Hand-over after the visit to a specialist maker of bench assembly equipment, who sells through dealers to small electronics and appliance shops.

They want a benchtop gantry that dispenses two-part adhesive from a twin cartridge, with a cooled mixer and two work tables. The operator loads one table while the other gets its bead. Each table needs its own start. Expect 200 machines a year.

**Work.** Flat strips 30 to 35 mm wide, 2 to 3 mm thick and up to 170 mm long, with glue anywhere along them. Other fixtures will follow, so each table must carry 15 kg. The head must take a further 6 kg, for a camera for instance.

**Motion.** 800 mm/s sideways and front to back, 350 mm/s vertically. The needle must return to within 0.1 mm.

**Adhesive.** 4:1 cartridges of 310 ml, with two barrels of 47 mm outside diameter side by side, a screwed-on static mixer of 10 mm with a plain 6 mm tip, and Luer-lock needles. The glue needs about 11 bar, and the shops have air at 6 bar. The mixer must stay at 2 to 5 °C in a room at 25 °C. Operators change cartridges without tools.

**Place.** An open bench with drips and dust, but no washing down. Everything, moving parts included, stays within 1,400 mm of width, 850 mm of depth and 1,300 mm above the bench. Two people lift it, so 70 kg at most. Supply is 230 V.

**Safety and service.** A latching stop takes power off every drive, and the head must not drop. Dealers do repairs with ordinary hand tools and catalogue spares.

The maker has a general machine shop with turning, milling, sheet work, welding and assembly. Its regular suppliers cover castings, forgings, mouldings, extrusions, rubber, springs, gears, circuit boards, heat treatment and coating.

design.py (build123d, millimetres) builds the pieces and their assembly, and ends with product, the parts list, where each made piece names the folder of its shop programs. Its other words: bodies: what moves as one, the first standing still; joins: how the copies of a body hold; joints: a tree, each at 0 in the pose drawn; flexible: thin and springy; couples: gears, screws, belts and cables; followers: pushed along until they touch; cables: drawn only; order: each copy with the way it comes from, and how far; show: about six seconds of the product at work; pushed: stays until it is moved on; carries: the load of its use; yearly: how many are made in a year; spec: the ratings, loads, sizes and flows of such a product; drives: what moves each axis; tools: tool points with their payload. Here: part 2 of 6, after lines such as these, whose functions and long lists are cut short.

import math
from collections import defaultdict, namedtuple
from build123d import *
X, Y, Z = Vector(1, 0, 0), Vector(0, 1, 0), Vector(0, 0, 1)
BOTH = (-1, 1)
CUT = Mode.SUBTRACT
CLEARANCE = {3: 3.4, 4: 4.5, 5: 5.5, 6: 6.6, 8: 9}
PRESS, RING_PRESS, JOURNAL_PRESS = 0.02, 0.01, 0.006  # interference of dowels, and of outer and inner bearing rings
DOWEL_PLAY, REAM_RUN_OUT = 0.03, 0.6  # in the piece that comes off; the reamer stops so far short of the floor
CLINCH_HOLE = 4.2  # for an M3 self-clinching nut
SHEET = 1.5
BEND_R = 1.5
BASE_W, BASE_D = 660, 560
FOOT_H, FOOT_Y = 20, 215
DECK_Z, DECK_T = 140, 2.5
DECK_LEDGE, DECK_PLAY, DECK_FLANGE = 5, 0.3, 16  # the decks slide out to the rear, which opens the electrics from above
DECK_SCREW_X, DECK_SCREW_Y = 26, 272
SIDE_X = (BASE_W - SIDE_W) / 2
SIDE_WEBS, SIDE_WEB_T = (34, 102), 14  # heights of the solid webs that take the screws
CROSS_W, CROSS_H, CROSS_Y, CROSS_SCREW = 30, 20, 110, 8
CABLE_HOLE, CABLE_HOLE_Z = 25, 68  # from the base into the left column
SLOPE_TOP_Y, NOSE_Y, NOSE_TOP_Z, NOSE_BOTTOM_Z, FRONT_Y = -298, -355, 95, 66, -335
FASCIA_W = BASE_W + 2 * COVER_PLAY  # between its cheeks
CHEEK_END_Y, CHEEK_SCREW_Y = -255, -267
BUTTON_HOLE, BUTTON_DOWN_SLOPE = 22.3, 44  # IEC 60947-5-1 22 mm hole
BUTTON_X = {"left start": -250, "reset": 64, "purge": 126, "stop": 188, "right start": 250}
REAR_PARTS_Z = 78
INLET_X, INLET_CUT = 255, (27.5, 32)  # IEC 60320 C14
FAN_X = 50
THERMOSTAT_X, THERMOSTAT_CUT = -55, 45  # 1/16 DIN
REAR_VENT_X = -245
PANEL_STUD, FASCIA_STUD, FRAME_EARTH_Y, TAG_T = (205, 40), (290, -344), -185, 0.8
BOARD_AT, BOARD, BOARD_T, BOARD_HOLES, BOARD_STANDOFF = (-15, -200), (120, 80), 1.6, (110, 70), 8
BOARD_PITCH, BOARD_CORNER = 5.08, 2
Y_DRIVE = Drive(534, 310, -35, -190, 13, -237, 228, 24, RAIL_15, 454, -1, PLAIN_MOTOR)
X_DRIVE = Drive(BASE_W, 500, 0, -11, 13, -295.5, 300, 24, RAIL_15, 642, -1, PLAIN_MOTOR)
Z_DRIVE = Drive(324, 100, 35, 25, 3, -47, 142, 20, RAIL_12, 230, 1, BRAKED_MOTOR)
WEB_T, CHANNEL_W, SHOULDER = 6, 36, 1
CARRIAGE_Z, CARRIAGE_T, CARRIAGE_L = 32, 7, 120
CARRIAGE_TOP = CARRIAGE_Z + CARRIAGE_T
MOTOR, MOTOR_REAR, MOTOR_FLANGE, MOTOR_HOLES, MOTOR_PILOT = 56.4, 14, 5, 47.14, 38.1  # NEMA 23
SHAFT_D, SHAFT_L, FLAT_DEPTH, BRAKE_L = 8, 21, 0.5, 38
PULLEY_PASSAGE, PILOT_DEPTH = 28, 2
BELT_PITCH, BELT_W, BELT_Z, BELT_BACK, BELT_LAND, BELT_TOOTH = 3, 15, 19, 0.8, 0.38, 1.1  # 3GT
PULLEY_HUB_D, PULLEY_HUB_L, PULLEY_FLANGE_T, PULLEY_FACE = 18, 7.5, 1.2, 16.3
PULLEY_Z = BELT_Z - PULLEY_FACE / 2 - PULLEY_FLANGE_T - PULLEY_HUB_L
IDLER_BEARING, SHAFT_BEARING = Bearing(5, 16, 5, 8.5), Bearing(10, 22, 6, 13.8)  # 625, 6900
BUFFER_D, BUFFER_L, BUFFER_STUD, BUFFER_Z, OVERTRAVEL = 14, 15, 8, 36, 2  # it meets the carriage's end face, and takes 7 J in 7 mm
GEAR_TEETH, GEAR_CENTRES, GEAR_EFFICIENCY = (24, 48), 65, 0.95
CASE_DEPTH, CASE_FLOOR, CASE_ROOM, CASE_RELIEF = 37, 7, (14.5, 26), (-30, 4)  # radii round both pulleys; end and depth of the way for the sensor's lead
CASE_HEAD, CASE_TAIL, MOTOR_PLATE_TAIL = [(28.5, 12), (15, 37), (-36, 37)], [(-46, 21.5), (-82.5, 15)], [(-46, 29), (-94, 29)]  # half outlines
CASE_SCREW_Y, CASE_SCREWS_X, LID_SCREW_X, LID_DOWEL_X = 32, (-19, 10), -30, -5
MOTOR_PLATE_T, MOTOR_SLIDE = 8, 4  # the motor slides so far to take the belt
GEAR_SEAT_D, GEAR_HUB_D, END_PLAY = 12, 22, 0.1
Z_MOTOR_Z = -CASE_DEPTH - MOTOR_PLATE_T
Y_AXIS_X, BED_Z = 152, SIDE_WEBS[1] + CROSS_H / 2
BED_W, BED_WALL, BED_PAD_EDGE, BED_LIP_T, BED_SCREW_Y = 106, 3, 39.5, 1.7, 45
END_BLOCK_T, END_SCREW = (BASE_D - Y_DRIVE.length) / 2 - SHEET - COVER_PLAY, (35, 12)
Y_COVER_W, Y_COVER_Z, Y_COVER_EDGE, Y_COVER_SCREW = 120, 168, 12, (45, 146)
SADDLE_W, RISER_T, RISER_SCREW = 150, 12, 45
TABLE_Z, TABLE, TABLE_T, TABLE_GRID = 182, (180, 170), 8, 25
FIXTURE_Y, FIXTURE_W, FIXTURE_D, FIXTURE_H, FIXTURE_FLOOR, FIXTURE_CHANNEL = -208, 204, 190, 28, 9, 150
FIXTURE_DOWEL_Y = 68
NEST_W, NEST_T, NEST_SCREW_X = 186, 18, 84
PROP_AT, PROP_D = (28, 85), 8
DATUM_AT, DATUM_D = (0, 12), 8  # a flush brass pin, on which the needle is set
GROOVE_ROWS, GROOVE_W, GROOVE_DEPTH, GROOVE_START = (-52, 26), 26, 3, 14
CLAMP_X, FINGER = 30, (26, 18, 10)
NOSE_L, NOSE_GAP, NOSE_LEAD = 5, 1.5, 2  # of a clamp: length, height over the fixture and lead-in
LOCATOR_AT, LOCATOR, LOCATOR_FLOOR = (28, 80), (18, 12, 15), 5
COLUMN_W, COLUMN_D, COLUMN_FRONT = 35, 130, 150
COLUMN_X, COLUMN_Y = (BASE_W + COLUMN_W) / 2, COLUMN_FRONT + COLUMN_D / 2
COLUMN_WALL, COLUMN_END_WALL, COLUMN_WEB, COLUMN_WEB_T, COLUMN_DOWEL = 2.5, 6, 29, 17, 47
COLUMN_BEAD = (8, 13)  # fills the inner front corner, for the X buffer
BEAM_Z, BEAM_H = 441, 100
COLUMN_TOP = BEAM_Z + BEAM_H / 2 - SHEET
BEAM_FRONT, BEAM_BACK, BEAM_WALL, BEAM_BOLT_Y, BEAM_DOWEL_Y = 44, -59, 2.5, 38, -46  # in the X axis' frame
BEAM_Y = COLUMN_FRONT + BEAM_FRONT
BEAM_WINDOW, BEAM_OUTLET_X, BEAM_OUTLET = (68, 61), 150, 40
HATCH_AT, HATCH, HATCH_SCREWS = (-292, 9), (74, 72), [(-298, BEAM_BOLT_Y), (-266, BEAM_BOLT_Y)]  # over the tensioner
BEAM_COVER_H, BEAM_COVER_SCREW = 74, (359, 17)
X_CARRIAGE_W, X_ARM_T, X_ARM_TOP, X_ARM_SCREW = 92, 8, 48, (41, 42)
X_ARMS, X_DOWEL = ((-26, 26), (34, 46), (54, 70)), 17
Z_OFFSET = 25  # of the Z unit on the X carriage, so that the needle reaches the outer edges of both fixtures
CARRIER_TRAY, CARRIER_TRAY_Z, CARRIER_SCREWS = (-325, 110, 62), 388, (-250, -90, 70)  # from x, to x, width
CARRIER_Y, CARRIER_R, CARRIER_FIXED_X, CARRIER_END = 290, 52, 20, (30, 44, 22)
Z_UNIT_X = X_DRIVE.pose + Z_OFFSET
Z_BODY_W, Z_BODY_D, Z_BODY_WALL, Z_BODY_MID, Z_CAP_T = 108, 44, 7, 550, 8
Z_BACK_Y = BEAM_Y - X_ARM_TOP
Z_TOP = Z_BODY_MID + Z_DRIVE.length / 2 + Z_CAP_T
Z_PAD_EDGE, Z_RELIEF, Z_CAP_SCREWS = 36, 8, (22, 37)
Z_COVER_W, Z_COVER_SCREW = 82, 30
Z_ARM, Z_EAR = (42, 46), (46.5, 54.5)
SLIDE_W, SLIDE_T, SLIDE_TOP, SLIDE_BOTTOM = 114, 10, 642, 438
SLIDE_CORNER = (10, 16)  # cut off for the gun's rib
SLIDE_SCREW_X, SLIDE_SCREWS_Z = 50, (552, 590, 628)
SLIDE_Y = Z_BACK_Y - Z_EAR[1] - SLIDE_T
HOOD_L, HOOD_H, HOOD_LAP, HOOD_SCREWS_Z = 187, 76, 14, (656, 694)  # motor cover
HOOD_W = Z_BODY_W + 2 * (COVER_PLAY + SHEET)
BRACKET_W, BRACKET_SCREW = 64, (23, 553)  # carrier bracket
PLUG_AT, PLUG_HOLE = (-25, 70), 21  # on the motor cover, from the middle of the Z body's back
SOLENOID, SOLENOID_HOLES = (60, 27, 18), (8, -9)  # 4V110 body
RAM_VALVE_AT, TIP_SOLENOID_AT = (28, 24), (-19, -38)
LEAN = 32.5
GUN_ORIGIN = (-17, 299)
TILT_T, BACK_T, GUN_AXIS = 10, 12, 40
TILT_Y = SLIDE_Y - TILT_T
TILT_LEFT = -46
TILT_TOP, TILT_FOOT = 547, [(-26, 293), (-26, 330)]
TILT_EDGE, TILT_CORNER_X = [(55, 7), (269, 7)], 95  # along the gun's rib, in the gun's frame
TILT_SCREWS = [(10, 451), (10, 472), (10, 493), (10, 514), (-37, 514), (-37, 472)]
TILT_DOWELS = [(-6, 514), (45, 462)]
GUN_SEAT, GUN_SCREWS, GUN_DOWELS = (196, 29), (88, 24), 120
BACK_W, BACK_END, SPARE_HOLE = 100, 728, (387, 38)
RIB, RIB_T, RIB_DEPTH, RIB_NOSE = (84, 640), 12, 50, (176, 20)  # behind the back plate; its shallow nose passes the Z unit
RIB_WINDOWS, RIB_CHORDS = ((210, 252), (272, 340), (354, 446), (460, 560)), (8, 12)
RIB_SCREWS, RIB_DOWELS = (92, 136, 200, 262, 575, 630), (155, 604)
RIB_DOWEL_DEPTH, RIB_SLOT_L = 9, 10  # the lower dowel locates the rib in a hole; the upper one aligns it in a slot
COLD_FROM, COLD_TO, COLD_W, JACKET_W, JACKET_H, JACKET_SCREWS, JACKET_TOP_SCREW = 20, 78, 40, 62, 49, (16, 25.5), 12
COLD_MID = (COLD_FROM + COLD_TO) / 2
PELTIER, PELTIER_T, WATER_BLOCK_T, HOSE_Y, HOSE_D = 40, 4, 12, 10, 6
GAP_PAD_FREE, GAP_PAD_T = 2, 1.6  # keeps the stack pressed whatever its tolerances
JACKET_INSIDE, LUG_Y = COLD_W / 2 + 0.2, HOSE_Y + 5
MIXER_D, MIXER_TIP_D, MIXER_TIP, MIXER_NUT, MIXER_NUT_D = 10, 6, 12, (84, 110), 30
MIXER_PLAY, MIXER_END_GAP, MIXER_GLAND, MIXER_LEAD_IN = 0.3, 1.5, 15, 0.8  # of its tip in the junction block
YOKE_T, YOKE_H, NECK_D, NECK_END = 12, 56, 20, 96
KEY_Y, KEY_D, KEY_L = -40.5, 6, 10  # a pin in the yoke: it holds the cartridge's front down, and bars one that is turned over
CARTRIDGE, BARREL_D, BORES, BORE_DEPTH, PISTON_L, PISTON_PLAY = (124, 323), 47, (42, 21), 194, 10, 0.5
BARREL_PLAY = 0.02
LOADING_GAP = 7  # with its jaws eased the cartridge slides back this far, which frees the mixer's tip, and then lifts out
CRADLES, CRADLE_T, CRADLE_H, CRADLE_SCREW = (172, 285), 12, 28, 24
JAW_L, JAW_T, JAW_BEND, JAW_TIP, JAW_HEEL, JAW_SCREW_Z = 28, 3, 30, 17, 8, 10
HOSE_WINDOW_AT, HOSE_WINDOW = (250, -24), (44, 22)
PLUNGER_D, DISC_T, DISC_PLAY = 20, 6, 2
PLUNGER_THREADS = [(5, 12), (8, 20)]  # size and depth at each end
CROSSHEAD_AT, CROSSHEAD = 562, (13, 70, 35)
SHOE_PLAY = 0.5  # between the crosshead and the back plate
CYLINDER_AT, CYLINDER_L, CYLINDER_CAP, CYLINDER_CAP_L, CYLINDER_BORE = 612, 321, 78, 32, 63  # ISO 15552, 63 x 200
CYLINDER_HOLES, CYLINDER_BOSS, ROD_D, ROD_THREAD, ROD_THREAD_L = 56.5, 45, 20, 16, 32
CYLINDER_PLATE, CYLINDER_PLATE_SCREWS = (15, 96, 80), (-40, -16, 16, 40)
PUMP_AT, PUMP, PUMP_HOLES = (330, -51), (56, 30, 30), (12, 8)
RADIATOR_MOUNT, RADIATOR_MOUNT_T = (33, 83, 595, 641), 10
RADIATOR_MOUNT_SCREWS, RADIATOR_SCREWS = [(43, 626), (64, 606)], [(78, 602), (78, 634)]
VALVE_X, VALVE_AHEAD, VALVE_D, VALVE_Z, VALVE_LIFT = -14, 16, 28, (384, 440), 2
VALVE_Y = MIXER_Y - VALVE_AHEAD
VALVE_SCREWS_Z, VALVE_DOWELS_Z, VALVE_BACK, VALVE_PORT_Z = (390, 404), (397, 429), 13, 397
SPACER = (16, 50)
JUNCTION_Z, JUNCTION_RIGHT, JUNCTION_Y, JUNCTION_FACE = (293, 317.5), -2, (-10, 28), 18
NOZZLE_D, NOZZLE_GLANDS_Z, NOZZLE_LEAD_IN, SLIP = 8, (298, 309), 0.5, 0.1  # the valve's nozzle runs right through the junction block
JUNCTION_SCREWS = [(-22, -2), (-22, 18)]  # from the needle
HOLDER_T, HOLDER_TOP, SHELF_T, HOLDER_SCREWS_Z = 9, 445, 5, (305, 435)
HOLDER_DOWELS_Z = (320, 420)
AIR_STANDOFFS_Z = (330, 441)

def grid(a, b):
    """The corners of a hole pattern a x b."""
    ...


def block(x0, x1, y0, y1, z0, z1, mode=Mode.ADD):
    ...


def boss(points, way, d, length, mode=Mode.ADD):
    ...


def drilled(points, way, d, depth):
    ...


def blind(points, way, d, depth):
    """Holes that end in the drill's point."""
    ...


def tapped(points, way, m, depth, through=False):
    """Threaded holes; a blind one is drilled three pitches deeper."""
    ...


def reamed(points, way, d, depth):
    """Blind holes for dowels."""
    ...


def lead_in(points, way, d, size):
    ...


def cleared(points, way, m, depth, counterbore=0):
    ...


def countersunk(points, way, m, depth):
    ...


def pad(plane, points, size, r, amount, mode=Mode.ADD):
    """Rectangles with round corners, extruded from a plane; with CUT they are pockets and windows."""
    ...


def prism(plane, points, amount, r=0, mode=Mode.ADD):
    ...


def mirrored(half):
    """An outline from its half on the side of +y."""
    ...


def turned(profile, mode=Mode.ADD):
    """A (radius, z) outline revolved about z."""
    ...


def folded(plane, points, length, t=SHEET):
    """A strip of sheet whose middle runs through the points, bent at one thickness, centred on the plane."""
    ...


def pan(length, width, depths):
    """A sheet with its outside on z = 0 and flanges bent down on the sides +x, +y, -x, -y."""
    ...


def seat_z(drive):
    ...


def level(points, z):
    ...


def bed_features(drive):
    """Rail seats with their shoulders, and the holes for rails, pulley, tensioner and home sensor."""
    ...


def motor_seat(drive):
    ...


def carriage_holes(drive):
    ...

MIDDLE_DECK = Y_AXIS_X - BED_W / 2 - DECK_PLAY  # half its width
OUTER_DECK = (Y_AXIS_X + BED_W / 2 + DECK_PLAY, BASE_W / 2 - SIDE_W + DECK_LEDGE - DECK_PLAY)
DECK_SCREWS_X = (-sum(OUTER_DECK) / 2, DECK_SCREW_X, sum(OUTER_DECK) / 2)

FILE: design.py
def make_rear_panel():
    """Drawn lying: x across, y the height above the bench. Three flanges carry the decks' rear edges."""
    under = DECK_Z - DECK_T - SHEET / 2
    top, inset = under - SHEET / 2 - BEND_R, DECK_LEDGE + 2
    with BuildPart() as panel:
        with BuildSketch():
            with Locations((0, (FOOT_H + top) / 2)):
                RectangleRounded(BASE_W - 1, top - FOOT_H, 2)
            with Locations((INLET_X, REAR_PARTS_Z)):
                RectangleRounded(*INLET_CUT, 1, mode=CUT)
            with Locations((THERMOSTAT_X, REAR_PARTS_Z)):
                RectangleRounded(THERMOSTAT_CUT, THERMOSTAT_CUT, 0.5, mode=CUT)
            for k in range(-4, 5):  # fan grille and vents
                with Locations((FAN_X + 8 * k, REAR_PARTS_Z)):
                    SlotOverall(round(2 * math.sqrt(38 ** 2 - (8 * k) ** 2)), 5, rotation=90, mode=CUT)
                with Locations((REAR_VENT_X + 9 * k, REAR_PARTS_Z)):
                    SlotOverall(60, 4, rotation=90, mode=CUT)
        extrude(amount=SHEET)
        for x0, x1 in ((-OUTER_DECK[1], -OUTER_DECK[0]), (-MIDDLE_DECK, MIDDLE_DECK), OUTER_DECK):
            folded(Plane.YZ.offset((x0 + x1) / 2), [(top - 1, SHEET / 2), (under, SHEET / 2), (under, DECK_FLANGE)], x1 - x0 - 2 * inset)
        cleared([(side * SIDE_X, z, 0) for side in BOTH for z in SIDE_WEBS] + [(FAN_X + x, REAR_PARTS_Z + y, 0) for x, y in grid(CASE_FAN_P, CASE_FAN_P)], Z, 4, SHEET)
        drilled([(x, DECK_Z - DECK_T, BASE_D / 2 + SHEET - DECK_SCREW_Y) for x in DECK_SCREWS_X], -Y, CLINCH_HOLE, SHEET)
        cleared([(*PANEL_STUD, 0)], Z, 4, SHEET)  # earth stud
    return panel.part


SLOPE_TOP = Vector(0, SLOPE_TOP_Y, DECK_Z - SHEET / 2)
SLOPE_DOWN = (Vector(0, NOSE_Y + SHEET / 2, NOSE_TOP_Z) - SLOPE_TOP).normalized()
SLOPE_OUT = SLOPE_DOWN.cross(X)


def on_fascia(name, height=0):
    """A point on the axis of one of the fascia's buttons."""
    return SLOPE_TOP + X * BUTTON_X[name] + SLOPE_DOWN * BUTTON_DOWN_SLOPE + SLOPE_OUT * (SHEET / 2 + height)


def make_fascia():
    nose, lip = NOSE_Y + SHEET / 2, NOSE_BOTTOM_Z + SHEET / 2
    with BuildPart() as fascia:
        folded(Plane.YZ, [(-BASE_D / 2 - 0.3, SLOPE_TOP.Z), (SLOPE_TOP_Y, SLOPE_TOP.Z), (nose, NOSE_TOP_Z), (nose, lip), (FRONT_Y + 1, lip)], FASCIA_W)
        drilled([on_fascia(name, 1) for name in BUTTON_X], -SLOPE_OUT, BUTTON_HOLE, SHEET + 2)
        cleared([(*FASCIA_STUD, NOSE_BOTTOM_Z)], Z, 4, SHEET)  # earth stud
    return fascia.part


def make_fascia_cheek():
    """Drawn flat: x is the product's y, y its z."""
    with BuildPart() as cheek:
        prism(Plane.XY, [(CHEEK_END_Y, DECK_Z), (SLOPE_TOP_Y - 0.3, DECK_Z), (NOSE_Y, NOSE_TOP_Z + 0.4), (NOSE_Y, NOSE_BOTTOM_Z), (FRONT_Y, NOSE_BOTTOM_Z),
                         (FRONT_Y, FOOT_H), (CHEEK_END_Y, FOOT_H)], SHEET, 2)
        cleared([(CHEEK_SCREW_Y, z, 0) for z in SIDE_WEBS], Z, 4, SHEET)
    return cheek.part


def make_interface_board():
    with BuildPart() as board:
        pad(Plane.XY, [(0, 0)], BOARD, BOARD_CORNER, BOARD_T)
        drilled(level(grid(*BOARD_HOLES), 0), Z, 3.2, BOARD_T)
    return board.part


# ---------------------------------------------------------------- Y axes, tables and fixtures

def make_y_bed():
    top, wall, deck = seat_z(Y_DRIVE) + SHOULDER, BED_W / 2, DECK_Z - BED_Z
    low, high, lip = deck - DECK_T, deck + DECK_PLAY, wall + DECK_LEDGE
    groove = [(wall, low - BED_LIP_T), (lip, low - BED_LIP_T), (lip, low), (wall, low), (wall, high), (lip, high), (lip, high + BED_LIP_T)]  # for a deck's edge
    half = [(wall, 0), *groove, (wall - BED_WALL, high + BED_LIP_T), (wall - BED_WALL, WEB_T), (BED_PAD_EDGE, WEB_T), (BED_PAD_EDGE, top), (CHANNEL_W / 2, top), (CHANNEL_W / 2, WEB_T)]
    with BuildPart() as bed:
        prism(Plane.YZ.offset(-Y_DRIVE.length / 2), half + [(-y, z) for y, z in half[::-1]], Y_DRIVE.length)
        bed_features(Y_DRIVE)
        motor_seat(Y_DRIVE)
        cleared(level(grid(2 * CROSS_Y, 2 * BED_SCREW_Y), 0), Z, 5, WEB_T)
        drilled([(-CROSS_Y, 0, 0)], Z, 6 + DOWEL_PLAY, WEB_T)  # a hole and a slot for the dowels
        pad(Plane.XY, [(CROSS_Y, 0)], (10, 6 + DOWEL_PLAY), 6, WEB_T, CUT)
        for end in BOTH:
            tapped([(end * Y_DRIVE.length / 2, side * END_SCREW[0], END_SCREW[1]) for side in BOTH], -end * X, 4, 9)
    return bed.part


def make_y_end_block():
    half = BED_W / 2 - DECK_PLAY
    with BuildPart() as end:
        block(0, END_BLOCK_T, -half, half, 0, Y_COVER_Z - BED_Z - SHEET - BEND_R)
        cleared([(END_BLOCK_T, side * END_SCREW[0], END_SCREW[1]) for side in BOTH], -X, 4, END_BLOCK_T, 5)
        tapped([(0, 0, BUFFER_Z)], X, 5, END_BLOCK_T, through=True)
        tapped([(END_BLOCK_T, side * Y_COVER_SCREW[0], Y_COVER_SCREW[1] - BED_Z) for side in BOTH], -X, 4, END_BLOCK_T, through=True)
    return end.part


def make_y_cover():
    end = Y_COVER_Z - DECK_Z - 0.5
    with BuildPart() as cover:
        pan(BASE_D, Y_COVER_W, (end, Y_COVER_EDGE, end, Y_COVER_EDGE))
        cleared([(-BASE_D / 2, side * Y_COVER_SCREW[0], Y_COVER_SCREW[1] - Y_COVER_Z) for side in BOTH], X, 4, BASE_D)
    return cover.part


RISER_SCREWS = grid(2 * RISER_SCREW, SADDLE_W - RISER_T)


def make_saddle():
    top = TABLE_Z - BED_Z
    with BuildPart() as saddle:
        block(-CARRIAGE_L / 2, CARRIAGE_L / 2, -SADDLE_W / 2, SADDLE_W / 2, CARRIAGE_Z, top)
        block(-CARRIAGE_L / 2, CARRIAGE_L / 2, RISER_T - SADDLE_W / 2, SADDLE_W / 2 - RISER_T, CARRIAGE_TOP, top, CUT)  # the cover runs through here
        carriage_holes(Y_DRIVE)
        tapped(level(RISER_SCREWS, top), -Z, 5, 12)
    return saddle.part


TABLE_SCREWS = [(y, x + Y_DRIVE.pose - FIXTURE_Y) for x, y in RISER_SCREWS]
FIXTURE_SCREWS = grid(4 * TABLE_GRID, 4 * TABLE_GRID)
FIXTURE_DOWELS = grid(0, 2 * FIXTURE_DOWEL_Y)
NEST_SCREWS = [(side * NEST_SCREW_X, y) for side in BOTH for y in GROOVE_ROWS]
CLAMP_PLACES = [(side * CLAMP_X, y) for side in BOTH for y in GROOVE_ROWS]
LOCATOR_PLACES = [(side * LOCATOR_AT[0], LOCATOR_AT[1]) for side in BOTH]
PROP_PLACES = [(side * PROP_AT[0], -PROP_AT[1]) for side in BOTH]


def make_table_plate():
    with BuildPart() as table:
        pad(Plane.XY, [(0, 0)], TABLE, 4, TABLE_T)
        countersunk(level(TABLE_SCREWS, TABLE_T), -Z, 5, TABLE_T)
        tapped([(i * TABLE_GRID, j * TABLE_GRID, 0) for i in range(-2, 3) for j in range(-2, 3)], Z, 5, TABLE_T, through=True)
        drilled(level(FIXTURE_DOWELS, 0), Z, 6 - PRESS, TABLE_T)
    return table.part


def make_fixture_base():
    with BuildPart() as base:
        block(-FIXTURE_W / 2, FIXTURE_W / 2, -FIXTURE_D / 2, FIXTURE_D / 2, 0, FIXTURE_H)
        block(-FIXTURE_CHANNEL / 2, FIXTURE_CHANNEL / 2, -FIXTURE_D / 2, FIXTURE_D / 2, FIXTURE_FLOOR, FIXTURE_H, CUT)
        cleared(level(FIXTURE_SCREWS, 0), Z, 5, FIXTURE_FLOOR)
        drilled(level(FIXTURE_DOWELS, 0), Z, 6.1, FIXTURE_FLOOR)
        drilled(level(PROP_PLACES, 0), Z, PROP_D - PRESS, FIXTURE_FLOOR)
        tapped(level(NEST_SCREWS, FIXTURE_H), -Z, 4, 14.5)
    return base.part


def make_fixture_top():
    with BuildPart() as top:
        block(-NEST_W / 2, NEST_W / 2, -FIXTURE_D / 2, FIXTURE_D / 2, 0, NEST_T)
        pad(Plane.XY.offset(NEST_T), [(side * (GROOVE_START + NEST_W / 2), y) for side in BOTH for y in GROOVE_ROWS], (NEST_W, GROOVE_W), 4.5, -GROOVE_DEPTH, CUT)
        cleared(level(NEST_SCREWS, NEST_T - GROOVE_DEPTH), -Z, 4, NEST_T, 8)
        tapped(level(CLAMP_PLACES, NEST_T - GROOVE_DEPTH) + level(LOCATOR_PLACES, NEST_T), -Z, 3, 9)
        blind(level(PROP_PLACES, 0), Z, PROP_D + 0.1, 6)
        drilled([(*DATUM_AT, 0)], Z, DATUM_D + DOWEL_PLAY, NEST_T)
    return top.part


def make_work_clamp():
    """A slotted finger whose stepped nose rides up the edge of work 2 to 3 thick, and holds it."""
    (l, w, h), nose = FINGER, GROOVE_DEPTH + NOSE_GAP
    with BuildPart() as finger:
        pad(Plane.XY, [(0, 0)], (l, w), 3, h)
        prism(Plane.XZ.offset(-w / 2), [(-l / 2, 0), (NOSE_L - l / 2, 0), (NOSE_L - l / 2, nose), (NOSE_LEAD - l / 2, nose), (-l / 2, nose + NOSE_LEAD)], w, mode=CUT)
        pad(Plane.XY, [(2, 0)], (9, CLEARANCE[3]), 2, h, CUT)
    return finger.part


def make_work_locator():
    l, w, h = LOCATOR
    with BuildPart() as fork:
        pad(Plane.XY, [(0, 0)], (l, w), 2, h)
        block(-4.5, 4.5, -w / 2, w / 2, LOCATOR_FLOOR, h, CUT)
        cleared([(0, 0, 0)], Z, 3, LOCATOR_FLOOR)
    return fork.part


# ---------------------------------------------------------------- bridge

COLUMN_BOLTS = [(a * COLUMN_WEB, z) for a in BOTH for z in SIDE_WEBS]
BEAM_BOLTS = [(a * COLUMN_WEB, BEAM_Z + b * BEAM_BOLT_Y) for a in BOTH for b in BOTH]
BEAM_DOWELS = [(a * COLUMN_WEB, BEAM_Z + BEAM_DOWEL_Y) for a in BOTH]
COLUMN_CAP_SCREWS = grid(0, COLUMN_D - COLUMN_END_WALL)


def make_column(side):
    outside, inward = side * COLUMN_W / 2, -side * X
    inner, outer, end = COLUMN_WEB - COLUMN_WEB_T / 2, COLUMN_WEB + COLUMN_WEB_T / 2, COLUMN_D / 2 - COLUMN_END_WALL
    with BuildPart() as column:
        with BuildSketch(Plane.XY.offset(FOOT_H)):
            RectangleRounded(COLUMN_W, COLUMN_D, 1)
            for y0, y1 in ((-end, -outer), (-inner, inner), (outer, end)):
                with Locations((0, (y0 + y1) / 2)):
                    RectangleRounded(COLUMN_W - 2 * COLUMN_WALL, y1 - y0, 2, mode=CUT)
            with Locations((side * (COLUMN_BEAD[0] - COLUMN_W) / 2, (COLUMN_BEAD[1] - COLUMN_D) / 2)):
                RectangleRounded(*COLUMN_BEAD, 2)
        extrude(amount=COLUMN_TOP - FOOT_H)
        cleared([(outside, y, z) for y, z in COLUMN_BOLTS + BEAM_BOLTS], inward, 8, COLUMN_W, 9)
        drilled([(-outside, a * COLUMN_DOWEL, SIDE_WEBS[1]) for a in BOTH], -inward, 6.1, COLUMN_WALL)
        reamed([(-outside, y, z) for y, z in BEAM_DOWELS], -inward, 4 + DOWEL_PLAY, 5)
        tapped([(-outside, BEAM_Y - BUFFER_Z - COLUMN_Y, BEAM_Z)], -inward, 5, COLUMN_BEAD[0], through=True)
        tapped([(side * (BEAM_COVER_SCREW[0] - COLUMN_X), -COLUMN_D / 2, BEAM_Z + a * BEAM_COVER_SCREW[1]) for a in BOTH], Y, 4, COLUMN_END_WALL + 1, through=True)
        tapped(level(COLUMN_CAP_SCREWS, COLUMN_TOP), -Z, 3, 8)
        if side < 0:
            drilled([(-outside, 0, z) for z in (CABLE_HOLE_Z, BEAM_Z)], -inward, CABLE_HOLE, COLUMN_WALL)
            tapped([(outside, COLUMN_WEB, z) for z in AIR_STANDOFFS_Z], inward, 6, 11)
    return column.part


def make_left_column():
    return make_column(-1)


def make_right_column():
    return make_column(1)


def make_column_cap():
    with BuildPart() as cap:
        pad(Plane.XY, [(0, 0)], (COLUMN_W, COLUMN_D), 1, SHEET)
        cleared(level(COLUMN_CAP_SCREWS, 0), Z, 3, SHEET)
    return cap.part


def make_beam():
    half, inside, top, back = BEAM_H / 2, BEAM_H / 2 - BEAM_WALL, seat_z(X_DRIVE) + SHOULDER, BEAM_BACK + BEAM_WALL
    outline = [(half, BEAM_BACK), (half, BEAM_FRONT), (inside, BEAM_FRONT), (inside, top), (CHANNEL_W / 2, top), (CHANNEL_W / 2, WEB_T)]
    hollow = [(BEAM_BOLT_Y - 7, back), (BEAM_BOLT_Y - 7, BEAM_BACK + 16), (inside, BEAM_BACK + 16), (inside, 0)]
    end = Plane.YZ.offset(-BASE_W / 2)
    with BuildPart() as beam:
        prism(end, outline + [(-y, z) for y, z in outline[::-1]], BASE_W)
        prism(end, hollow + [(-y, z) for y, z in hollow[::-1]], BASE_W, mode=CUT)
        bed_features(X_DRIVE)
        motor_seat(X_DRIVE)
        rear = Plane.XY.offset(BEAM_BACK)
        pad(rear, grid(BASE_W, 0), (2 * BEAM_WINDOW[0], BEAM_WINDOW[1]), 6.5, BEAM_WALL, CUT)  # for the motor and the tensioner
        drilled([(BEAM_OUTLET_X, 0, BEAM_BACK)], Z, BEAM_OUTLET, BEAM_WALL)
        tapped(level(HATCH_SCREWS, BEAM_BACK), Z, 3, 8)
        tapped([(x, -BEAM_BOLT_Y, BEAM_BACK) for x in CARRIER_SCREWS], Z, 4, 10)
        for side in BOTH:
            tapped([(side * BASE_W / 2, z - BEAM_Z, BEAM_Y - COLUMN_Y - y) for y, z in BEAM_BOLTS], -side * X, 8, 17)
            reamed([(side * BASE_W / 2, z - BEAM_Z, BEAM_Y - COLUMN_Y - y) for y, z in BEAM_DOWELS], -side * X, 4 - PRESS, 8)
    return beam.part


def make_beam_hatch():
    with BuildPart() as hatch:
        pad(Plane.XY, [HATCH_AT], HATCH, 3, SHEET)
        cleared(level(HATCH_SCREWS, 0), Z, 3, SHEET)
    return hatch.part


def make_beam_cover():
    """Its ends rise to the tops of the columns."""
    end, edge = BASE_W / 2 + COLUMN_W, BEAM_COVER_H / 2
    half = [(end, -edge), (end, BEAM_H / 2), (BASE_W / 2, BEAM_H / 2), (BASE_W / 2, edge)]
    with BuildPart() as cover:
        prism(Plane.XY, half + [(-x, y) for x, y in half[::-1]], SHEET, 1.5)
        cleared(level(grid(*(2 * v for v in BEAM_COVER_SCREW)), 0), Z, 4, SHEET)
    return cover.part


def make_x_carriage():
    half, inside = X_CARRIAGE_W / 2, X_CARRIAGE_W / 2 - X_ARM_T
    face = (X_DRIVE.length - X_DRIVE.travel) / 2 - BUFFER_L - OVERTRAVEL  # for the buffers
    with BuildPart() as carriage:
        block(-face, X_ARMS[-1][1], -half, half, CARRIAGE_Z, CARRIAGE_TOP)
        pad(Plane.XY.offset(CARRIAGE_Z), [(face + 15, 0)], (30, 2 * inside - 6), 6.5, CARRIAGE_T, CUT)
        for side in BOTH:  # arms that reach round the beam cover, parted for the screws of the guide blocks
            for x0, x1 in X_ARMS:
                block(x0, x1, side * inside, side * half, CARRIAGE_TOP, X_ARM_TOP)
        carriage_holes(X_DRIVE)
        tapped([(Z_OFFSET + x, y, X_ARM_TOP) for x, y in grid(*(2 * v for v in X_ARM_SCREW))], -Z, 4, 10)
        drilled([(X_DOWEL, side * X_ARM_SCREW[1], X_ARM_TOP) for side in BOTH], -Z, 4 - PRESS, X_ARM_TOP - CARRIAGE_Z)
    return carriage.part


CARRIER_FLOOR = CARRIER_TRAY_Z + SHEET
CARRIER_LOW_Z = CARRIER_FLOOR + CARRIER_END[2] / 2
CARRIER_HIGH_Z = CARRIER_LOW_Z + 2 * CARRIER_R
CARRIER_ROOF = CARRIER_HIGH_Z + CARRIER_END[2] / 2
CARRIER_HOLES = [(CARRIER_END[0] / 2 + 7, side * 15) for side in BOTH]


def make_carrier_tray():
    x0, x1, width = CARRIER_TRAY
    front, floor = BEAM_Y - BEAM_BACK + SHEET / 2, CARRIER_TRAY_Z + SHEET / 2
    with BuildPart() as tray:
        folded(Plane.YZ.offset((x0 + x1) / 2), [(front, floor + 24), (front, floor), (front + width, floor), (front + width, floor + 9.5)], x1 - x0)
        cleared([(x, front - SHEET, BEAM_Z - BEAM_BOLT_Y) for x in CARRIER_SCREWS], Y, 4, 2 * SHEET)
        cleared([(CARRIER_FIXED_X + x, CARRIER_Y + y, CARRIER_TRAY_Z) for x, y in CARRIER_HOLES], Z, 3, SHEET)
    return tray.part


# ---------------------------------------------------------------- Z unit

Z_CAP_HOLES = [(side * (Z_BODY_W - Z_BODY_WALL) / 2, z) for side in BOTH for z in Z_CAP_SCREWS]
Z_BODY_SCREWS = [(BEAM_Z - Z_BODY_MID + y, x) for x, y in grid(*(2 * v for v in X_ARM_SCREW))]
CASE_SCREWS = [(x, side * CASE_SCREW_Y) for x in CASE_SCREWS_X for side in BOTH]
LID_SCREWS, LID_DOWELS = ([(x, side * CASE_SCREW_Y) for side in BOTH] for x in (LID_SCREW_X, LID_DOWEL_X))


def make_z_body():
    half, inside, top = Z_BODY_W / 2, Z_BODY_W / 2 - Z_BODY_WALL, seat_z(Z_DRIVE) + SHOULDER
    outline = [(half, 0), (half, Z_BODY_D), (inside, Z_BODY_D), (inside, Z_RELIEF), (Z_PAD_EDGE, Z_RELIEF), (Z_PAD_EDGE, top), (CHANNEL_W / 2, top), (CHANNEL_W / 2, WEB_T)]
    with BuildPart() as body:
        prism(Plane.YZ.offset(-Z_DRIVE.length / 2), outline + [(-y, z) for y, z in outline[::-1]], Z_DRIVE.length)
        bed_features(Z_DRIVE)
        cleared(level(Z_BODY_SCREWS, 0), Z, 4, Z_RELIEF)
        drilled([(BEAM_Z - Z_BODY_MID + side * X_ARM_SCREW[1], Z_OFFSET - X_DOWEL, 0) for side in BOTH], Z, 4 + DOWEL_PLAY, WEB_T)
        tapped([(Z_DRIVE.pulley + x, y, 0) for x, y in CASE_SCREWS], Z, 4, 11.5)
        tapped([(BRACKET_SCREW[1] - Z_BODY_MID, side * BRACKET_SCREW[0], 0) for side in BOTH], Z, 4, 10)
        for side in BOTH:
            tapped([(side * Z_DRIVE.length / 2, y, z) for y, z in Z_CAP_HOLES], -side * X, 3, 8)
            tapped([(z - Z_BODY_MID, side * half, Z_RELIEF / 2) for z in HOOD_SCREWS_Z], -side * Y, 3, 8)
    return body.part


def make_z_cap():
    with BuildPart() as cap:
        block(0, Z_CAP_T, -Z_BODY_W / 2, Z_BODY_W / 2, 0, Z_BODY_D)
        cleared([(Z_CAP_T, y, z) for y, z in Z_CAP_HOLES], -X, 3, Z_CAP_T)
        tapped([(Z_CAP_T / 2, side * Z_COVER_SCREW, Z_BODY_D) for side in BOTH], -Z, 3, 8)
        tapped([(0, 0, BUFFER_Z)], X, 5, Z_CAP_T, through=True)
    return cap.part


BEARING_LIP_D = SHAFT_BEARING.d - 3
SHAFT_BEARINGS_Z = (-CASE_DEPTH - SHAFT_BEARING.width, -SHAFT_BEARING.width - END_PLAY)
SHAFT_END = BELT_Z + PULLEY_FACE / 2
GEAR_HUB_Z = Z_MOTOR_Z + 2 * BELT_Z - PULLEY_Z  # the large pulley's hub looks forward
SHAFT_FLATS = [(GEAR_SEAT_D, GEAR_HUB_Z - PULLEY_HUB_L / 2), (SHAFT_BEARING.bore, PULLEY_Z + PULLEY_HUB_L / 2)]  # diameter, middle
FLAT_W = 6


def make_gear_case():
    """It carries the front bearing of the pulley shaft; its spigot enters the Z body."""
    small, large = CASE_ROOM
    touch = Y.rotate(Axis.Z, math.degrees(math.asin((large - small) / GEAR_CENTRES)))
    with BuildPart() as case:
        prism(Plane.XY, mirrored(CASE_HEAD + CASE_TAIL), -CASE_DEPTH, 6.5)
        boss([(0, 0, 0)], Z, PULLEY_PASSAGE - 0.06, PILOT_DEPTH)
        block(CASE_TAIL[-1][0], CASE_RELIEF[0], -Z_BODY_W / 2, Z_BODY_W / 2, -CASE_RELIEF[1], 0, CUT)
        with BuildSketch(Plane.XY.offset(-CASE_DEPTH)):
            Polygon(*mirrored([(touch.X * large, touch.Y * large), (touch.X * small - GEAR_CENTRES, touch.Y * small)]), align=None)
            Circle(large)
            with Locations((-GEAR_CENTRES, 0)):
                Circle(small)
        extrude(amount=CASE_DEPTH - CASE_FLOOR, mode=CUT)
        drilled([(0, 0, 0)], -Z, SHAFT_BEARING.d + RING_PRESS, CASE_FLOOR)  # H7 seat for a 6900 bearing
        drilled([(0, 0, 0)], Z, BEARING_LIP_D, PILOT_DEPTH)
        cleared(level(CASE_SCREWS, 0), -Z, 4, CASE_DEPTH)
        tapped(level(LID_SCREWS, -CASE_DEPTH), Z, 4, 9.5)
        reamed(level(LID_DOWELS, -CASE_DEPTH), Z, 4 + DOWEL_PLAY, 5)
    return case.part


def make_motor_plate():
    """The lid of the gear case, with the rear bearing and the Z motor."""
    back, slot = Plane.XY.offset(Z_MOTOR_Z), [(MOTOR_SLIDE / 2 - GEAR_CENTRES - 0.5, 0)]
    with BuildPart() as plate:
        prism(back, mirrored(CASE_HEAD + MOTOR_PLATE_TAIL), MOTOR_PLATE_T, 6.5)
        pad(back, slot, (PULLEY_PASSAGE + MOTOR_SLIDE, PULLEY_PASSAGE), PULLEY_PASSAGE, MOTOR_PLATE_T, CUT)
        pad(back, slot, (MOTOR_PILOT + 0.1 + MOTOR_SLIDE, MOTOR_PILOT + 0.1), MOTOR_PILOT, PILOT_DEPTH, CUT)
        tapped([(x - GEAR_CENTRES, y, Z_MOTOR_Z) for x, y in grid(MOTOR_HOLES, MOTOR_HOLES)], Z, 4, MOTOR_PLATE_T, through=True)
        drilled([(0, 0, -CASE_DEPTH)], -Z, SHAFT_BEARING.d + RING_PRESS, SHAFT_BEARING.width)  # H7 seat for a 6900 bearing
        drilled([(0, 0, Z_MOTOR_Z)], Z, BEARING_LIP_D, MOTOR_PLATE_T)
        cleared(level(CASE_SCREWS + LID_SCREWS, Z_MOTOR_Z), Z, 4, MOTOR_PLATE_T)
        drilled(level(LID_DOWELS, Z_MOTOR_Z), Z, 4 - PRESS, MOTOR_PLATE_T)
    return plate.part


def make_pulley_shaft():
    rear, front = SHAFT_BEARINGS_Z
    journal, seat, nose = (SHAFT_BEARING.bore + JOURNAL_PRESS) / 2, (GEAR_SEAT_D - DOWEL_PLAY) / 2, (SHAFT_BEARING.bore - DOWEL_PLAY) / 2  # k5 under the bearings
    with BuildPart() as shaft:
        turned([(0, rear), (journal - 0.4, rear), (journal, rear + 0.4), (journal, -CASE_DEPTH), (seat, -CASE_DEPTH), (seat, front), (journal, front),
                (journal, 0), (nose, 1), (nose, SHAFT_END - 0.4), (nose - 0.4, SHAFT_END), (0, SHAFT_END)])
        for d, z in SHAFT_FLATS:
            block(-d, d, d / 2 - FLAT_DEPTH, d, z - FLAT_W / 2, z + FLAT_W / 2, CUT)
    return shaft.part


Z_COVER_SCREWS = grid(Z_DRIVE.length + Z_CAP_T, 2 * Z_COVER_SCREW)


def make_z_cover():
    with BuildPart() as cover:
        pad(Plane.XY, [(0, 0)], (Z_DRIVE.length + 2 * Z_CAP_T, Z_COVER_W), 1.5, SHEET)
        cleared(level(Z_COVER_SCREWS, 0), Z, 3, SHEET)
    return cover.part


def make_z_carriage():
    """Its arms pass through the slots beside the cover and spread into ears for the slide plate."""
    (inner, outer), (low, high) = Z_ARM, Z_EAR
    half = [(outer, CARRIAGE_Z), (outer, low), (SLIDE_W / 2, low), (SLIDE_W / 2, high), (inner, high), (inner, CARRIAGE_TOP)]
    with BuildPart() as carriage:
        prism(Plane.YZ.offset(-CARRIAGE_L / 2), half + [(-y, z) for y, z in half[::-1]], CARRIAGE_L)
        carriage_holes(Z_DRIVE)
        tapped([(z - Z_BODY_MID - Z_DRIVE.pose, side * SLIDE_SCREW_X, high) for side in BOTH for z in SLIDE_SCREWS_Z], -Z, 4, high - low, through=True)
    return carriage.part


HOOD_MID = HOOD_L / 2 - HOOD_LAP  # behind the Z body's back
RAM_VALVE_SCREWS = [(RAM_VALVE_AT[0] + SOLENOID_HOLES[1], RAM_VALVE_AT[1] - HOOD_MID + side * SOLENOID_HOLES[0], 0) for side in BOTH]
TIP_SOLENOID_SCREWS = [(TIP_SOLENOID_AT[0] + side * SOLENOID_HOLES[0], HOOD_L / 2, TIP_SOLENOID_AT[1] + SOLENOID_HOLES[1]) for side in BOTH]


def make_motor_cover():
    with BuildPart() as cover:
        pan(HOOD_W, HOOD_L, (HOOD_H, HOOD_H, HOOD_H, 0))
        cleared([(-HOOD_W / 2, -HOOD_MID - Z_RELIEF / 2, z - Z_TOP - SHEET - BEND_R) for z in HOOD_SCREWS_Z], X, 3, HOOD_W)
        drilled([(PLUG_AT[0], PLUG_AT[1] - HOOD_MID, 0)], -Z, PLUG_HOLE + 0.3, SHEET)
        drilled(RAM_VALVE_SCREWS, -Z, CLINCH_HOLE, SHEET)
        drilled(TIP_SOLENOID_SCREWS, -Y, CLINCH_HOLE, SHEET)
    return cover.part


def make_carrier_bracket():
    """x from the middle of the Z unit."""
    back, step, roof = Z_BACK_Y + SHEET / 2, BRACKET_SCREW[1] - 12, CARRIER_ROOF + SHEET / 2
    with BuildPart() as bracket:
        folded(Plane.YZ, [(back, step + 22), (back, step), (back + 30, step), (back + 30, roof), (CARRIER_Y + CARRIER_END[1] / 2, roof)], BRACKET_W)
        cleared([(side * BRACKET_SCREW[0], Z_BACK_Y, BRACKET_SCREW[1]) for side in BOTH], Y, 4, SHEET)
        cleared([(x, CARRIER_Y + y, CARRIER_ROOF) for x, y in CARRIER_HOLES], Z, 3, SHEET)
    return bracket.part


# ---------------------------------------------------------------- head: plates drawn as seen from the front, x across and y the height

def on_gun(along, across):
    """The product's x and z of a point in the gun's frame."""
    s, c = math.sin(math.radians(LEAN)), math.cos(math.radians(LEAN))
    return GUN_ORIGIN[0] + along * s - across * c, GUN_ORIGIN[1] + along * c + across * s


SLIDE_SCREWS = [(Z_UNIT_X + side * SLIDE_SCREW_X, z) for side in BOTH for z in SLIDE_SCREWS_Z]
BACK_PLATE_SCREWS = [(GUN_SEAT[0] + x, GUN_SEAT[1] + y) for x, y in grid(*GUN_SCREWS)]
BACK_PLATE_DOWELS = [(GUN_SEAT[0] + side * GUN_DOWELS / 2, GUN_SEAT[1]) for side in BOTH]
YOKE_AT = CARTRIDGE[0] - YOKE_T
YOKE_SCREWS = [(YOKE_AT + YOKE_T / 2, side * y) for side in BOTH for y in (24, 39)]
CYLINDER_PLATE_AT = CYLINDER_AT - CYLINDER_PLATE[0]
CYLINDER_PLATE_FEET = [(CYLINDER_AT - CYLINDER_PLATE[0] / 2, y) for y in CYLINDER_PLATE_SCREWS]
CRADLE_SCREWS = [(x, side * CRADLE_SCREW) for x in CRADLES for side in BOTH]
INSULATOR_SCREWS = [(COLD_MID + x, y) for x, y in grid(*(2 * v for v in JACKET_SCREWS))]

PUMP_SCREWS = [(PUMP_AT[0] + side * PUMP_HOLES[0], PUMP_AT[1] + PUMP_HOLES[1]) for side in BOTH]
DISC_AT = CARTRIDGE[1] + LOADING_GAP
PLUNGER_L = CROSSHEAD_AT - DISC_AT - DISC_T


def make_slide_plate():
    left, right = Z_UNIT_X - SLIDE_W / 2, Z_UNIT_X + SLIDE_W / 2
    with BuildPart() as slide:
        prism(Plane.XY, [(left, SLIDE_TOP), (left, SLIDE_BOTTOM), (right - SLIDE_CORNER[0], SLIDE_BOTTOM), (right, SLIDE_BOTTOM + SLIDE_CORNER[1]), (right, SLIDE_TOP)], SLIDE_T, 2)
        drilled(level(TILT_DOWELS, 0), Z, 6 - PRESS, SLIDE_T)
        cleared(level(SLIDE_SCREWS, SLIDE_T), -Z, 4, SLIDE_T, 5)
        tapped(level(TILT_SCREWS, 0), Z, 5, SLIDE_T, through=True)
        tapped(level(RADIATOR_MOUNT_SCREWS, 0), Z, 4, SLIDE_T, through=True)
    return slide.part


def make_tilt_plate():
    outline = [(TILT_LEFT, TILT_TOP), (TILT_LEFT, TILT_FOOT[0][1]), *TILT_FOOT, *[on_gun(*p) for p in TILT_EDGE], (TILT_CORNER_X, TILT_TOP)]
    with BuildPart() as plate:
        prism(Plane.XY, outline, TILT_T, 4.5)
        cleared(level(TILT_SCREWS, TILT_T), -Z, 5, TILT_T, 6)
        reamed(level(TILT_DOWELS, 0), Z, 6 + DOWEL_PLAY, 6.5)
        cleared([(*on_gun(*p), 0) for p in BACK_PLATE_SCREWS], Z, 6, TILT_T, 6.5)
        drilled([(*on_gun(*p), 0) for p in BACK_PLATE_DOWELS], Z, 8 + DOWEL_PLAY, TILT_T)
        cleared([(VALVE_X, z, 0) for z in VALVE_SCREWS_Z], Z, 4, TILT_T, 3)
        drilled([(VALVE_X, z, 0) for z in VALVE_DOWELS_Z], Z, 4 + DOWEL_PLAY, TILT_T)
        tapped([(TILT_LEFT, z, TILT_T / 2) for z in HOLDER_SCREWS_Z], X, 5, 12.5)
        reamed([(TILT_LEFT, z, TILT_T / 2) for z in HOLDER_DOWELS_Z], X, 4 - PRESS, 8)
    return plate.part


def make_back_plate():
    half = [(COLD_FROM, JACKET_W / 2), (YOKE_AT - 2, JACKET_W / 2), (YOKE_AT - 2, BACK_W / 2), (BACK_END, BACK_W / 2)]
    with BuildPart() as plate:
        prism(Plane.XY, mirrored(half), -BACK_T, 4.5)
        pad(Plane.XY, [HOSE_WINDOW_AT], HOSE_WINDOW, 5, -BACK_T, CUT)
        tapped(level(BACK_PLATE_SCREWS, 0) + [(x, 0, 0) for x in RIB_SCREWS], -Z, 6, BACK_T, through=True)
        tapped(level(INSULATOR_SCREWS + [SPARE_HOLE], 0), -Z, 4, BACK_T, through=True)
        drilled(level(BACK_PLATE_DOWELS, 0) + [(x, 0, 0) for x in RIB_DOWELS], -Z, 8 - PRESS, BACK_T)
        cleared(level(YOKE_SCREWS + CYLINDER_PLATE_FEET, -BACK_T), Z, 6, BACK_T, 6.5)
        cleared(level(CRADLE_SCREWS, -BACK_T), Z, 4, BACK_T, 4.5)
        cleared(level(PUMP_SCREWS, 0), -Z, 3, BACK_T)
    return plate.part


def make_gun_rib():
    """With the back plate it makes a T, in which the ram's 1870 N put the plungers 0.4 off the barrels. Drawn lying: y runs back from the plate."""
    (start, end), (step, nose), (near, far), (hole, slot) = RIB, RIB_NOSE, RIB_CHORDS, RIB_DOWELS
    side = Plane.XY.offset(-RIB_T / 2)
    with BuildPart() as rib:
        block(start, end, 0, RIB_DEPTH, -RIB_T / 2, RIB_T / 2)
        pad(side, [(start, RIB_DEPTH)], (2 * (step - start), 2 * (RIB_DEPTH - nose)), 8, RIB_T, CUT)
        for x0, x1 in RIB_WINDOWS:
            pad(side, [((x0 + x1) / 2, (near + RIB_DEPTH - far) / 2)], (x1 - x0, RIB_DEPTH - near - far), 8, RIB_T, CUT)
        cleared([(x, 0, 0) for x in RIB_SCREWS], Y, 6, RIB_DEPTH)
        reamed([(hole, 0, 0)], Y, 8 + DOWEL_PLAY, RIB_DOWEL_DEPTH)
        pad(Plane.XZ, [(slot, 0)], (RIB_SLOT_L, 8 + DOWEL_PLAY), 8, -RIB_DOWEL_DEPTH, CUT)
    return rib.part


def make_cylinder_plate():
    t, w, h = CYLINDER_PLATE
    with BuildPart() as plate:
        block(0, t, -w / 2, w / 2, 0, h)
        drilled([(0, 0, GUN_AXIS)], X, CYLINDER_BOSS + 0.2, t)
        cleared([(0, y, GUN_AXIS + z) for y, z in grid(CYLINDER_HOLES, CYLINDER_HOLES)], X, 8, t, 8.5)
        tapped([(t / 2, y, 0) for y in CYLINDER_PLATE_SCREWS], Z, 6, 16)
    return plate.part


def hose_holes(x0, x1):
    for x, way in ((x0, X), (x1, -X)):
        mouths = [(x, side * HOSE_Y, WATER_BLOCK_T / 2) for side in BOTH]
        drilled(mouths, way, HOSE_D + 1, x1 - x0)
        lead_in(mouths, way, HOSE_D + 1, 1)


def make_yoke():
    """The cartridge's front bears on it; the neck and the mixer's nut pass its notch."""
    with BuildPart() as yoke:
        block(0, YOKE_T, -BARREL_D, BARREL_D, 0, YOKE_H)
        pad(Plane.YZ, [(0, GUN_AXIS + 10)], (MIXER_NUT_D + 1, MIXER_NUT_D + 21), MIXER_NUT_D, YOKE_T, CUT)
        hose_holes(0, YOKE_T)
        drilled([(0, KEY_Y, GUN_AXIS)], X, KEY_D - PRESS, YOKE_T)
        tapped([(x - YOKE_AT, y, 0) for x, y in YOKE_SCREWS], Z, 6, 16)
    return yoke.part


def make_cradle():
    with BuildPart() as cradle:
        block(-CRADLE_T / 2, CRADLE_T / 2, -BARREL_D, BARREL_D, 0, CRADLE_H)
        drilled([(-CRADLE_T / 2, side * BARREL_D / 2, GUN_AXIS) for side in BOTH], X, BARREL_D, CRADLE_T)
        hose_holes(-CRADLE_T / 2, CRADLE_T / 2)
        tapped([(0, side * CRADLE_SCREW, 0) for side in BOTH], Z, 4, 10)
        for side in BOTH:
            tapped([(0, side * BARREL_D, JAW_SCREW_Z)], -side * Y, 6, 12)
    return cradle.part


def make_cartridge_jaw():
    """Its heel bears on the back plate's edge; a wing screw draws its tip on to the barrel, above the middle."""
    y, bend = (BACK_W + JAW_T) / 2, math.radians(JAW_BEND)
    knee = GUN_AXIS + ((BARREL_D + JAW_T) / 2 - BARREL_PLAY - (y - BARREL_D / 2) * math.cos(bend)) / math.sin(bend)
    with BuildPart() as jaw:
        folded(Plane.YZ, [(y, -JAW_HEEL), (y, knee), (y - JAW_TIP * math.sin(bend), knee + JAW_TIP * math.cos(bend))], JAW_L, JAW_T)
        cleared([(0, BACK_W / 2, JAW_SCREW_Z)], Y, 6, JAW_T)
    return jaw.part


def make_crosshead():
    """Its foot runs just clear of the back plate, so the rod can't turn and each disc finds its barrel."""
    (t, w, h), foot = CROSSHEAD, GUN_AXIS - SHOE_PLAY
    with BuildPart() as crosshead:
        pad(Plane.XY, [(foot / 2 - h / 4, 0)], (foot + h / 2, w), 3, t)
        drilled([(0, 0, 0)], Z, ROD_THREAD + 0.5, t)
        tapped(level(grid(0, BARREL_D), 0), Z, 8, t, through=True)
    return crosshead.part


def make_plunger():
    with BuildPart() as plunger:
        boss([(0, 0, 0)], Z, PLUNGER_D, PLUNGER_L)
        chamfer(plunger.edges().filter_by(GeomType.CIRCLE), 0.5)
        tapped([(0, 0, 0)], Z, *PLUNGER_THREADS[0])
        tapped([(0, 0, PLUNGER_L)], -Z, *PLUNGER_THREADS[1])
    return plunger.part


def push_disc(bore):
    with BuildPart() as disc:
        boss([(0, 0, 0)], Z, bore - DISC_PLAY, DISC_T)
        chamfer(disc.edges().sort_by(Axis.Z)[0], 1)
        countersunk([(0, 0, 0)], Z, 5, DISC_T)
    return disc.part


def make_resin_disc():
    return push_disc(BORES[0])


def make_hardener_disc():
    return push_disc(BORES[1])


COLD_Z = WATER_BLOCK_T + PELTIER_T + GAP_PAD_T
THERMISTOR_AT = (10, 26)


def make_cold_block():
    half = (COLD_TO - COLD_FROM) / 2
    with BuildPart() as cold:
        block(-half, half, -COLD_W / 2, COLD_W / 2, COLD_Z, GUN_AXIS)
        drilled([(-half, 0, GUN_AXIS)], X, MIXER_D, 2 * half)
        tapped(level(grid(0, 2 * JACKET_TOP_SCREW), GUN_AXIS), -Z, 4, 8)
        blind([(half, *THERMISTOR_AT)], -X, 4.1, 16)
    return cold.part


def make_insulator():
    """Two of them hold the cold block down on the Peltier element."""
    half = (COLD_TO - COLD_FROM) / 2
    with BuildPart() as jacket:
        block(-half, half, MIXER_D / 2 + 1, JACKET_W / 2, 0, JACKET_H)
        block(-half, half, 0, JACKET_INSIDE, WATER_BLOCK_T + 2, GUN_AXIS, CUT)
        block(-half, half, 0, LUG_Y, 0, GUN_AXIS, CUT)
        block(-PELTIER / 2 - 0.1, PELTIER / 2 + 0.1, 0, JACKET_INSIDE, 0, GUN_AXIS, CUT)  # two lugs stay, which locate the water block and the element
        cleared([(side * JACKET_SCREWS[0], JACKET_SCREWS[1], 0) for side in BOTH] + [(0, JACKET_TOP_SCREW, 0)], Z, 4, JACKET_H)
        countersunk([(side * JACKET_SCREWS[0], JACKET_SCREWS[1], JACKET_H) for side in BOTH] + [(0, JACKET_TOP_SCREW, JACKET_H)], -Z, 4, 4)
    return jacket.part


def make_radiator_mount():
    x0, x1, z0, z1 = RADIATOR_MOUNT
    with BuildPart() as mount:
        pad(Plane.XY, [((x0 + x1) / 2, (z0 + z1) / 2)], (x1 - x0, z1 - z0), 2, RADIATOR_MOUNT_T)
        cleared(level(RADIATOR_MOUNT_SCREWS, RADIATOR_MOUNT_T), -Z, 4, RADIATOR_MOUNT_T, 5)
        cleared(level(RADIATOR_SCREWS, RADIATOR_MOUNT_T), -Z, 3, RADIATOR_MOUNT_T, 4)
        drilled([(*SLIDE_SCREWS[-1], 0)], Z, 16, RADIATOR_MOUNT_T)  # over a screw of the slide plate
    return mount.part


SPACER_L = TILT_Y - VALVE_Y - VALVE_BACK


def make_valve_spacer():
    w, h = SPACER
    with BuildPart() as spacer:
        block(-w / 2, w / 2, VALVE_Z[0], VALVE_Z[0] + h, 0, SPACER_L)
        cleared([(0, z, 0) for z in VALVE_SCREWS_Z], Z, 4, SPACER_L)
        for end, way in ((0, Z), (SPACER_L, -Z)):
            reamed([(0, z, end) for z in VALVE_DOWELS_Z], way, 4 - PRESS, 8)
    return spacer.part


# The next three are drawn about the needle's axis.
HOLDER_X = TILT_LEFT - VALVE_X
SHELF_SCREWS = [(HOLDER_X - HOLDER_T / 2, y) for x, y in JUNCTION_SCREWS]
PASSAGE_Z = GUN_ORIGIN[1] + (VALVE_X - GUN_ORIGIN[0]) / math.tan(math.radians(LEAN))
GUN_WAY = Z.rotate(Axis.Y, LEAN)
JUNCTION_MOUTH = Vector(GUN_ORIGIN[0] - VALVE_X, VALVE_AHEAD, GUN_ORIGIN[1]) + GUN_WAY * JUNCTION_FACE
MIXER_RING_AT = JUNCTION_MOUTH - GUN_WAY * (JUNCTION_FACE - MIXER_GLAND)


def make_valve_bracket():
    front, back, low = JUNCTION_Y[0], SLIDE_Y - VALVE_Y, JUNCTION_Z[0]
    with BuildPart() as bracket:
        prism(Plane.YZ.offset(HOLDER_X), [(front, low), (back, low), (back, HOLDER_TOP), (back - 20, HOLDER_TOP), (front, low + 37)], -HOLDER_T, 2)
        cleared([(HOLDER_X, back - TILT_T / 2, z) for z in HOLDER_SCREWS_Z], -X, 5, HOLDER_T)
        drilled([(HOLDER_X, back - TILT_T / 2, z) for z in HOLDER_DOWELS_Z], -X, 4 + DOWEL_PLAY, HOLDER_T)
        tapped(level(SHELF_SCREWS, low), Z, 4, 12.5)
    return bracket.part


def make_valve_shelf():
    with BuildPart() as shelf:
        block(HOLDER_X - HOLDER_T, JUNCTION_RIGHT - VALVE_X - 3, *JUNCTION_Y, 0, SHELF_T)
        cleared(level(SHELF_SCREWS + JUNCTION_SCREWS, 0), Z, 4, SHELF_T)
        drilled([(0, 0, 0)], Z, NOZZLE_D + 1, SHELF_T)
    return shelf.part
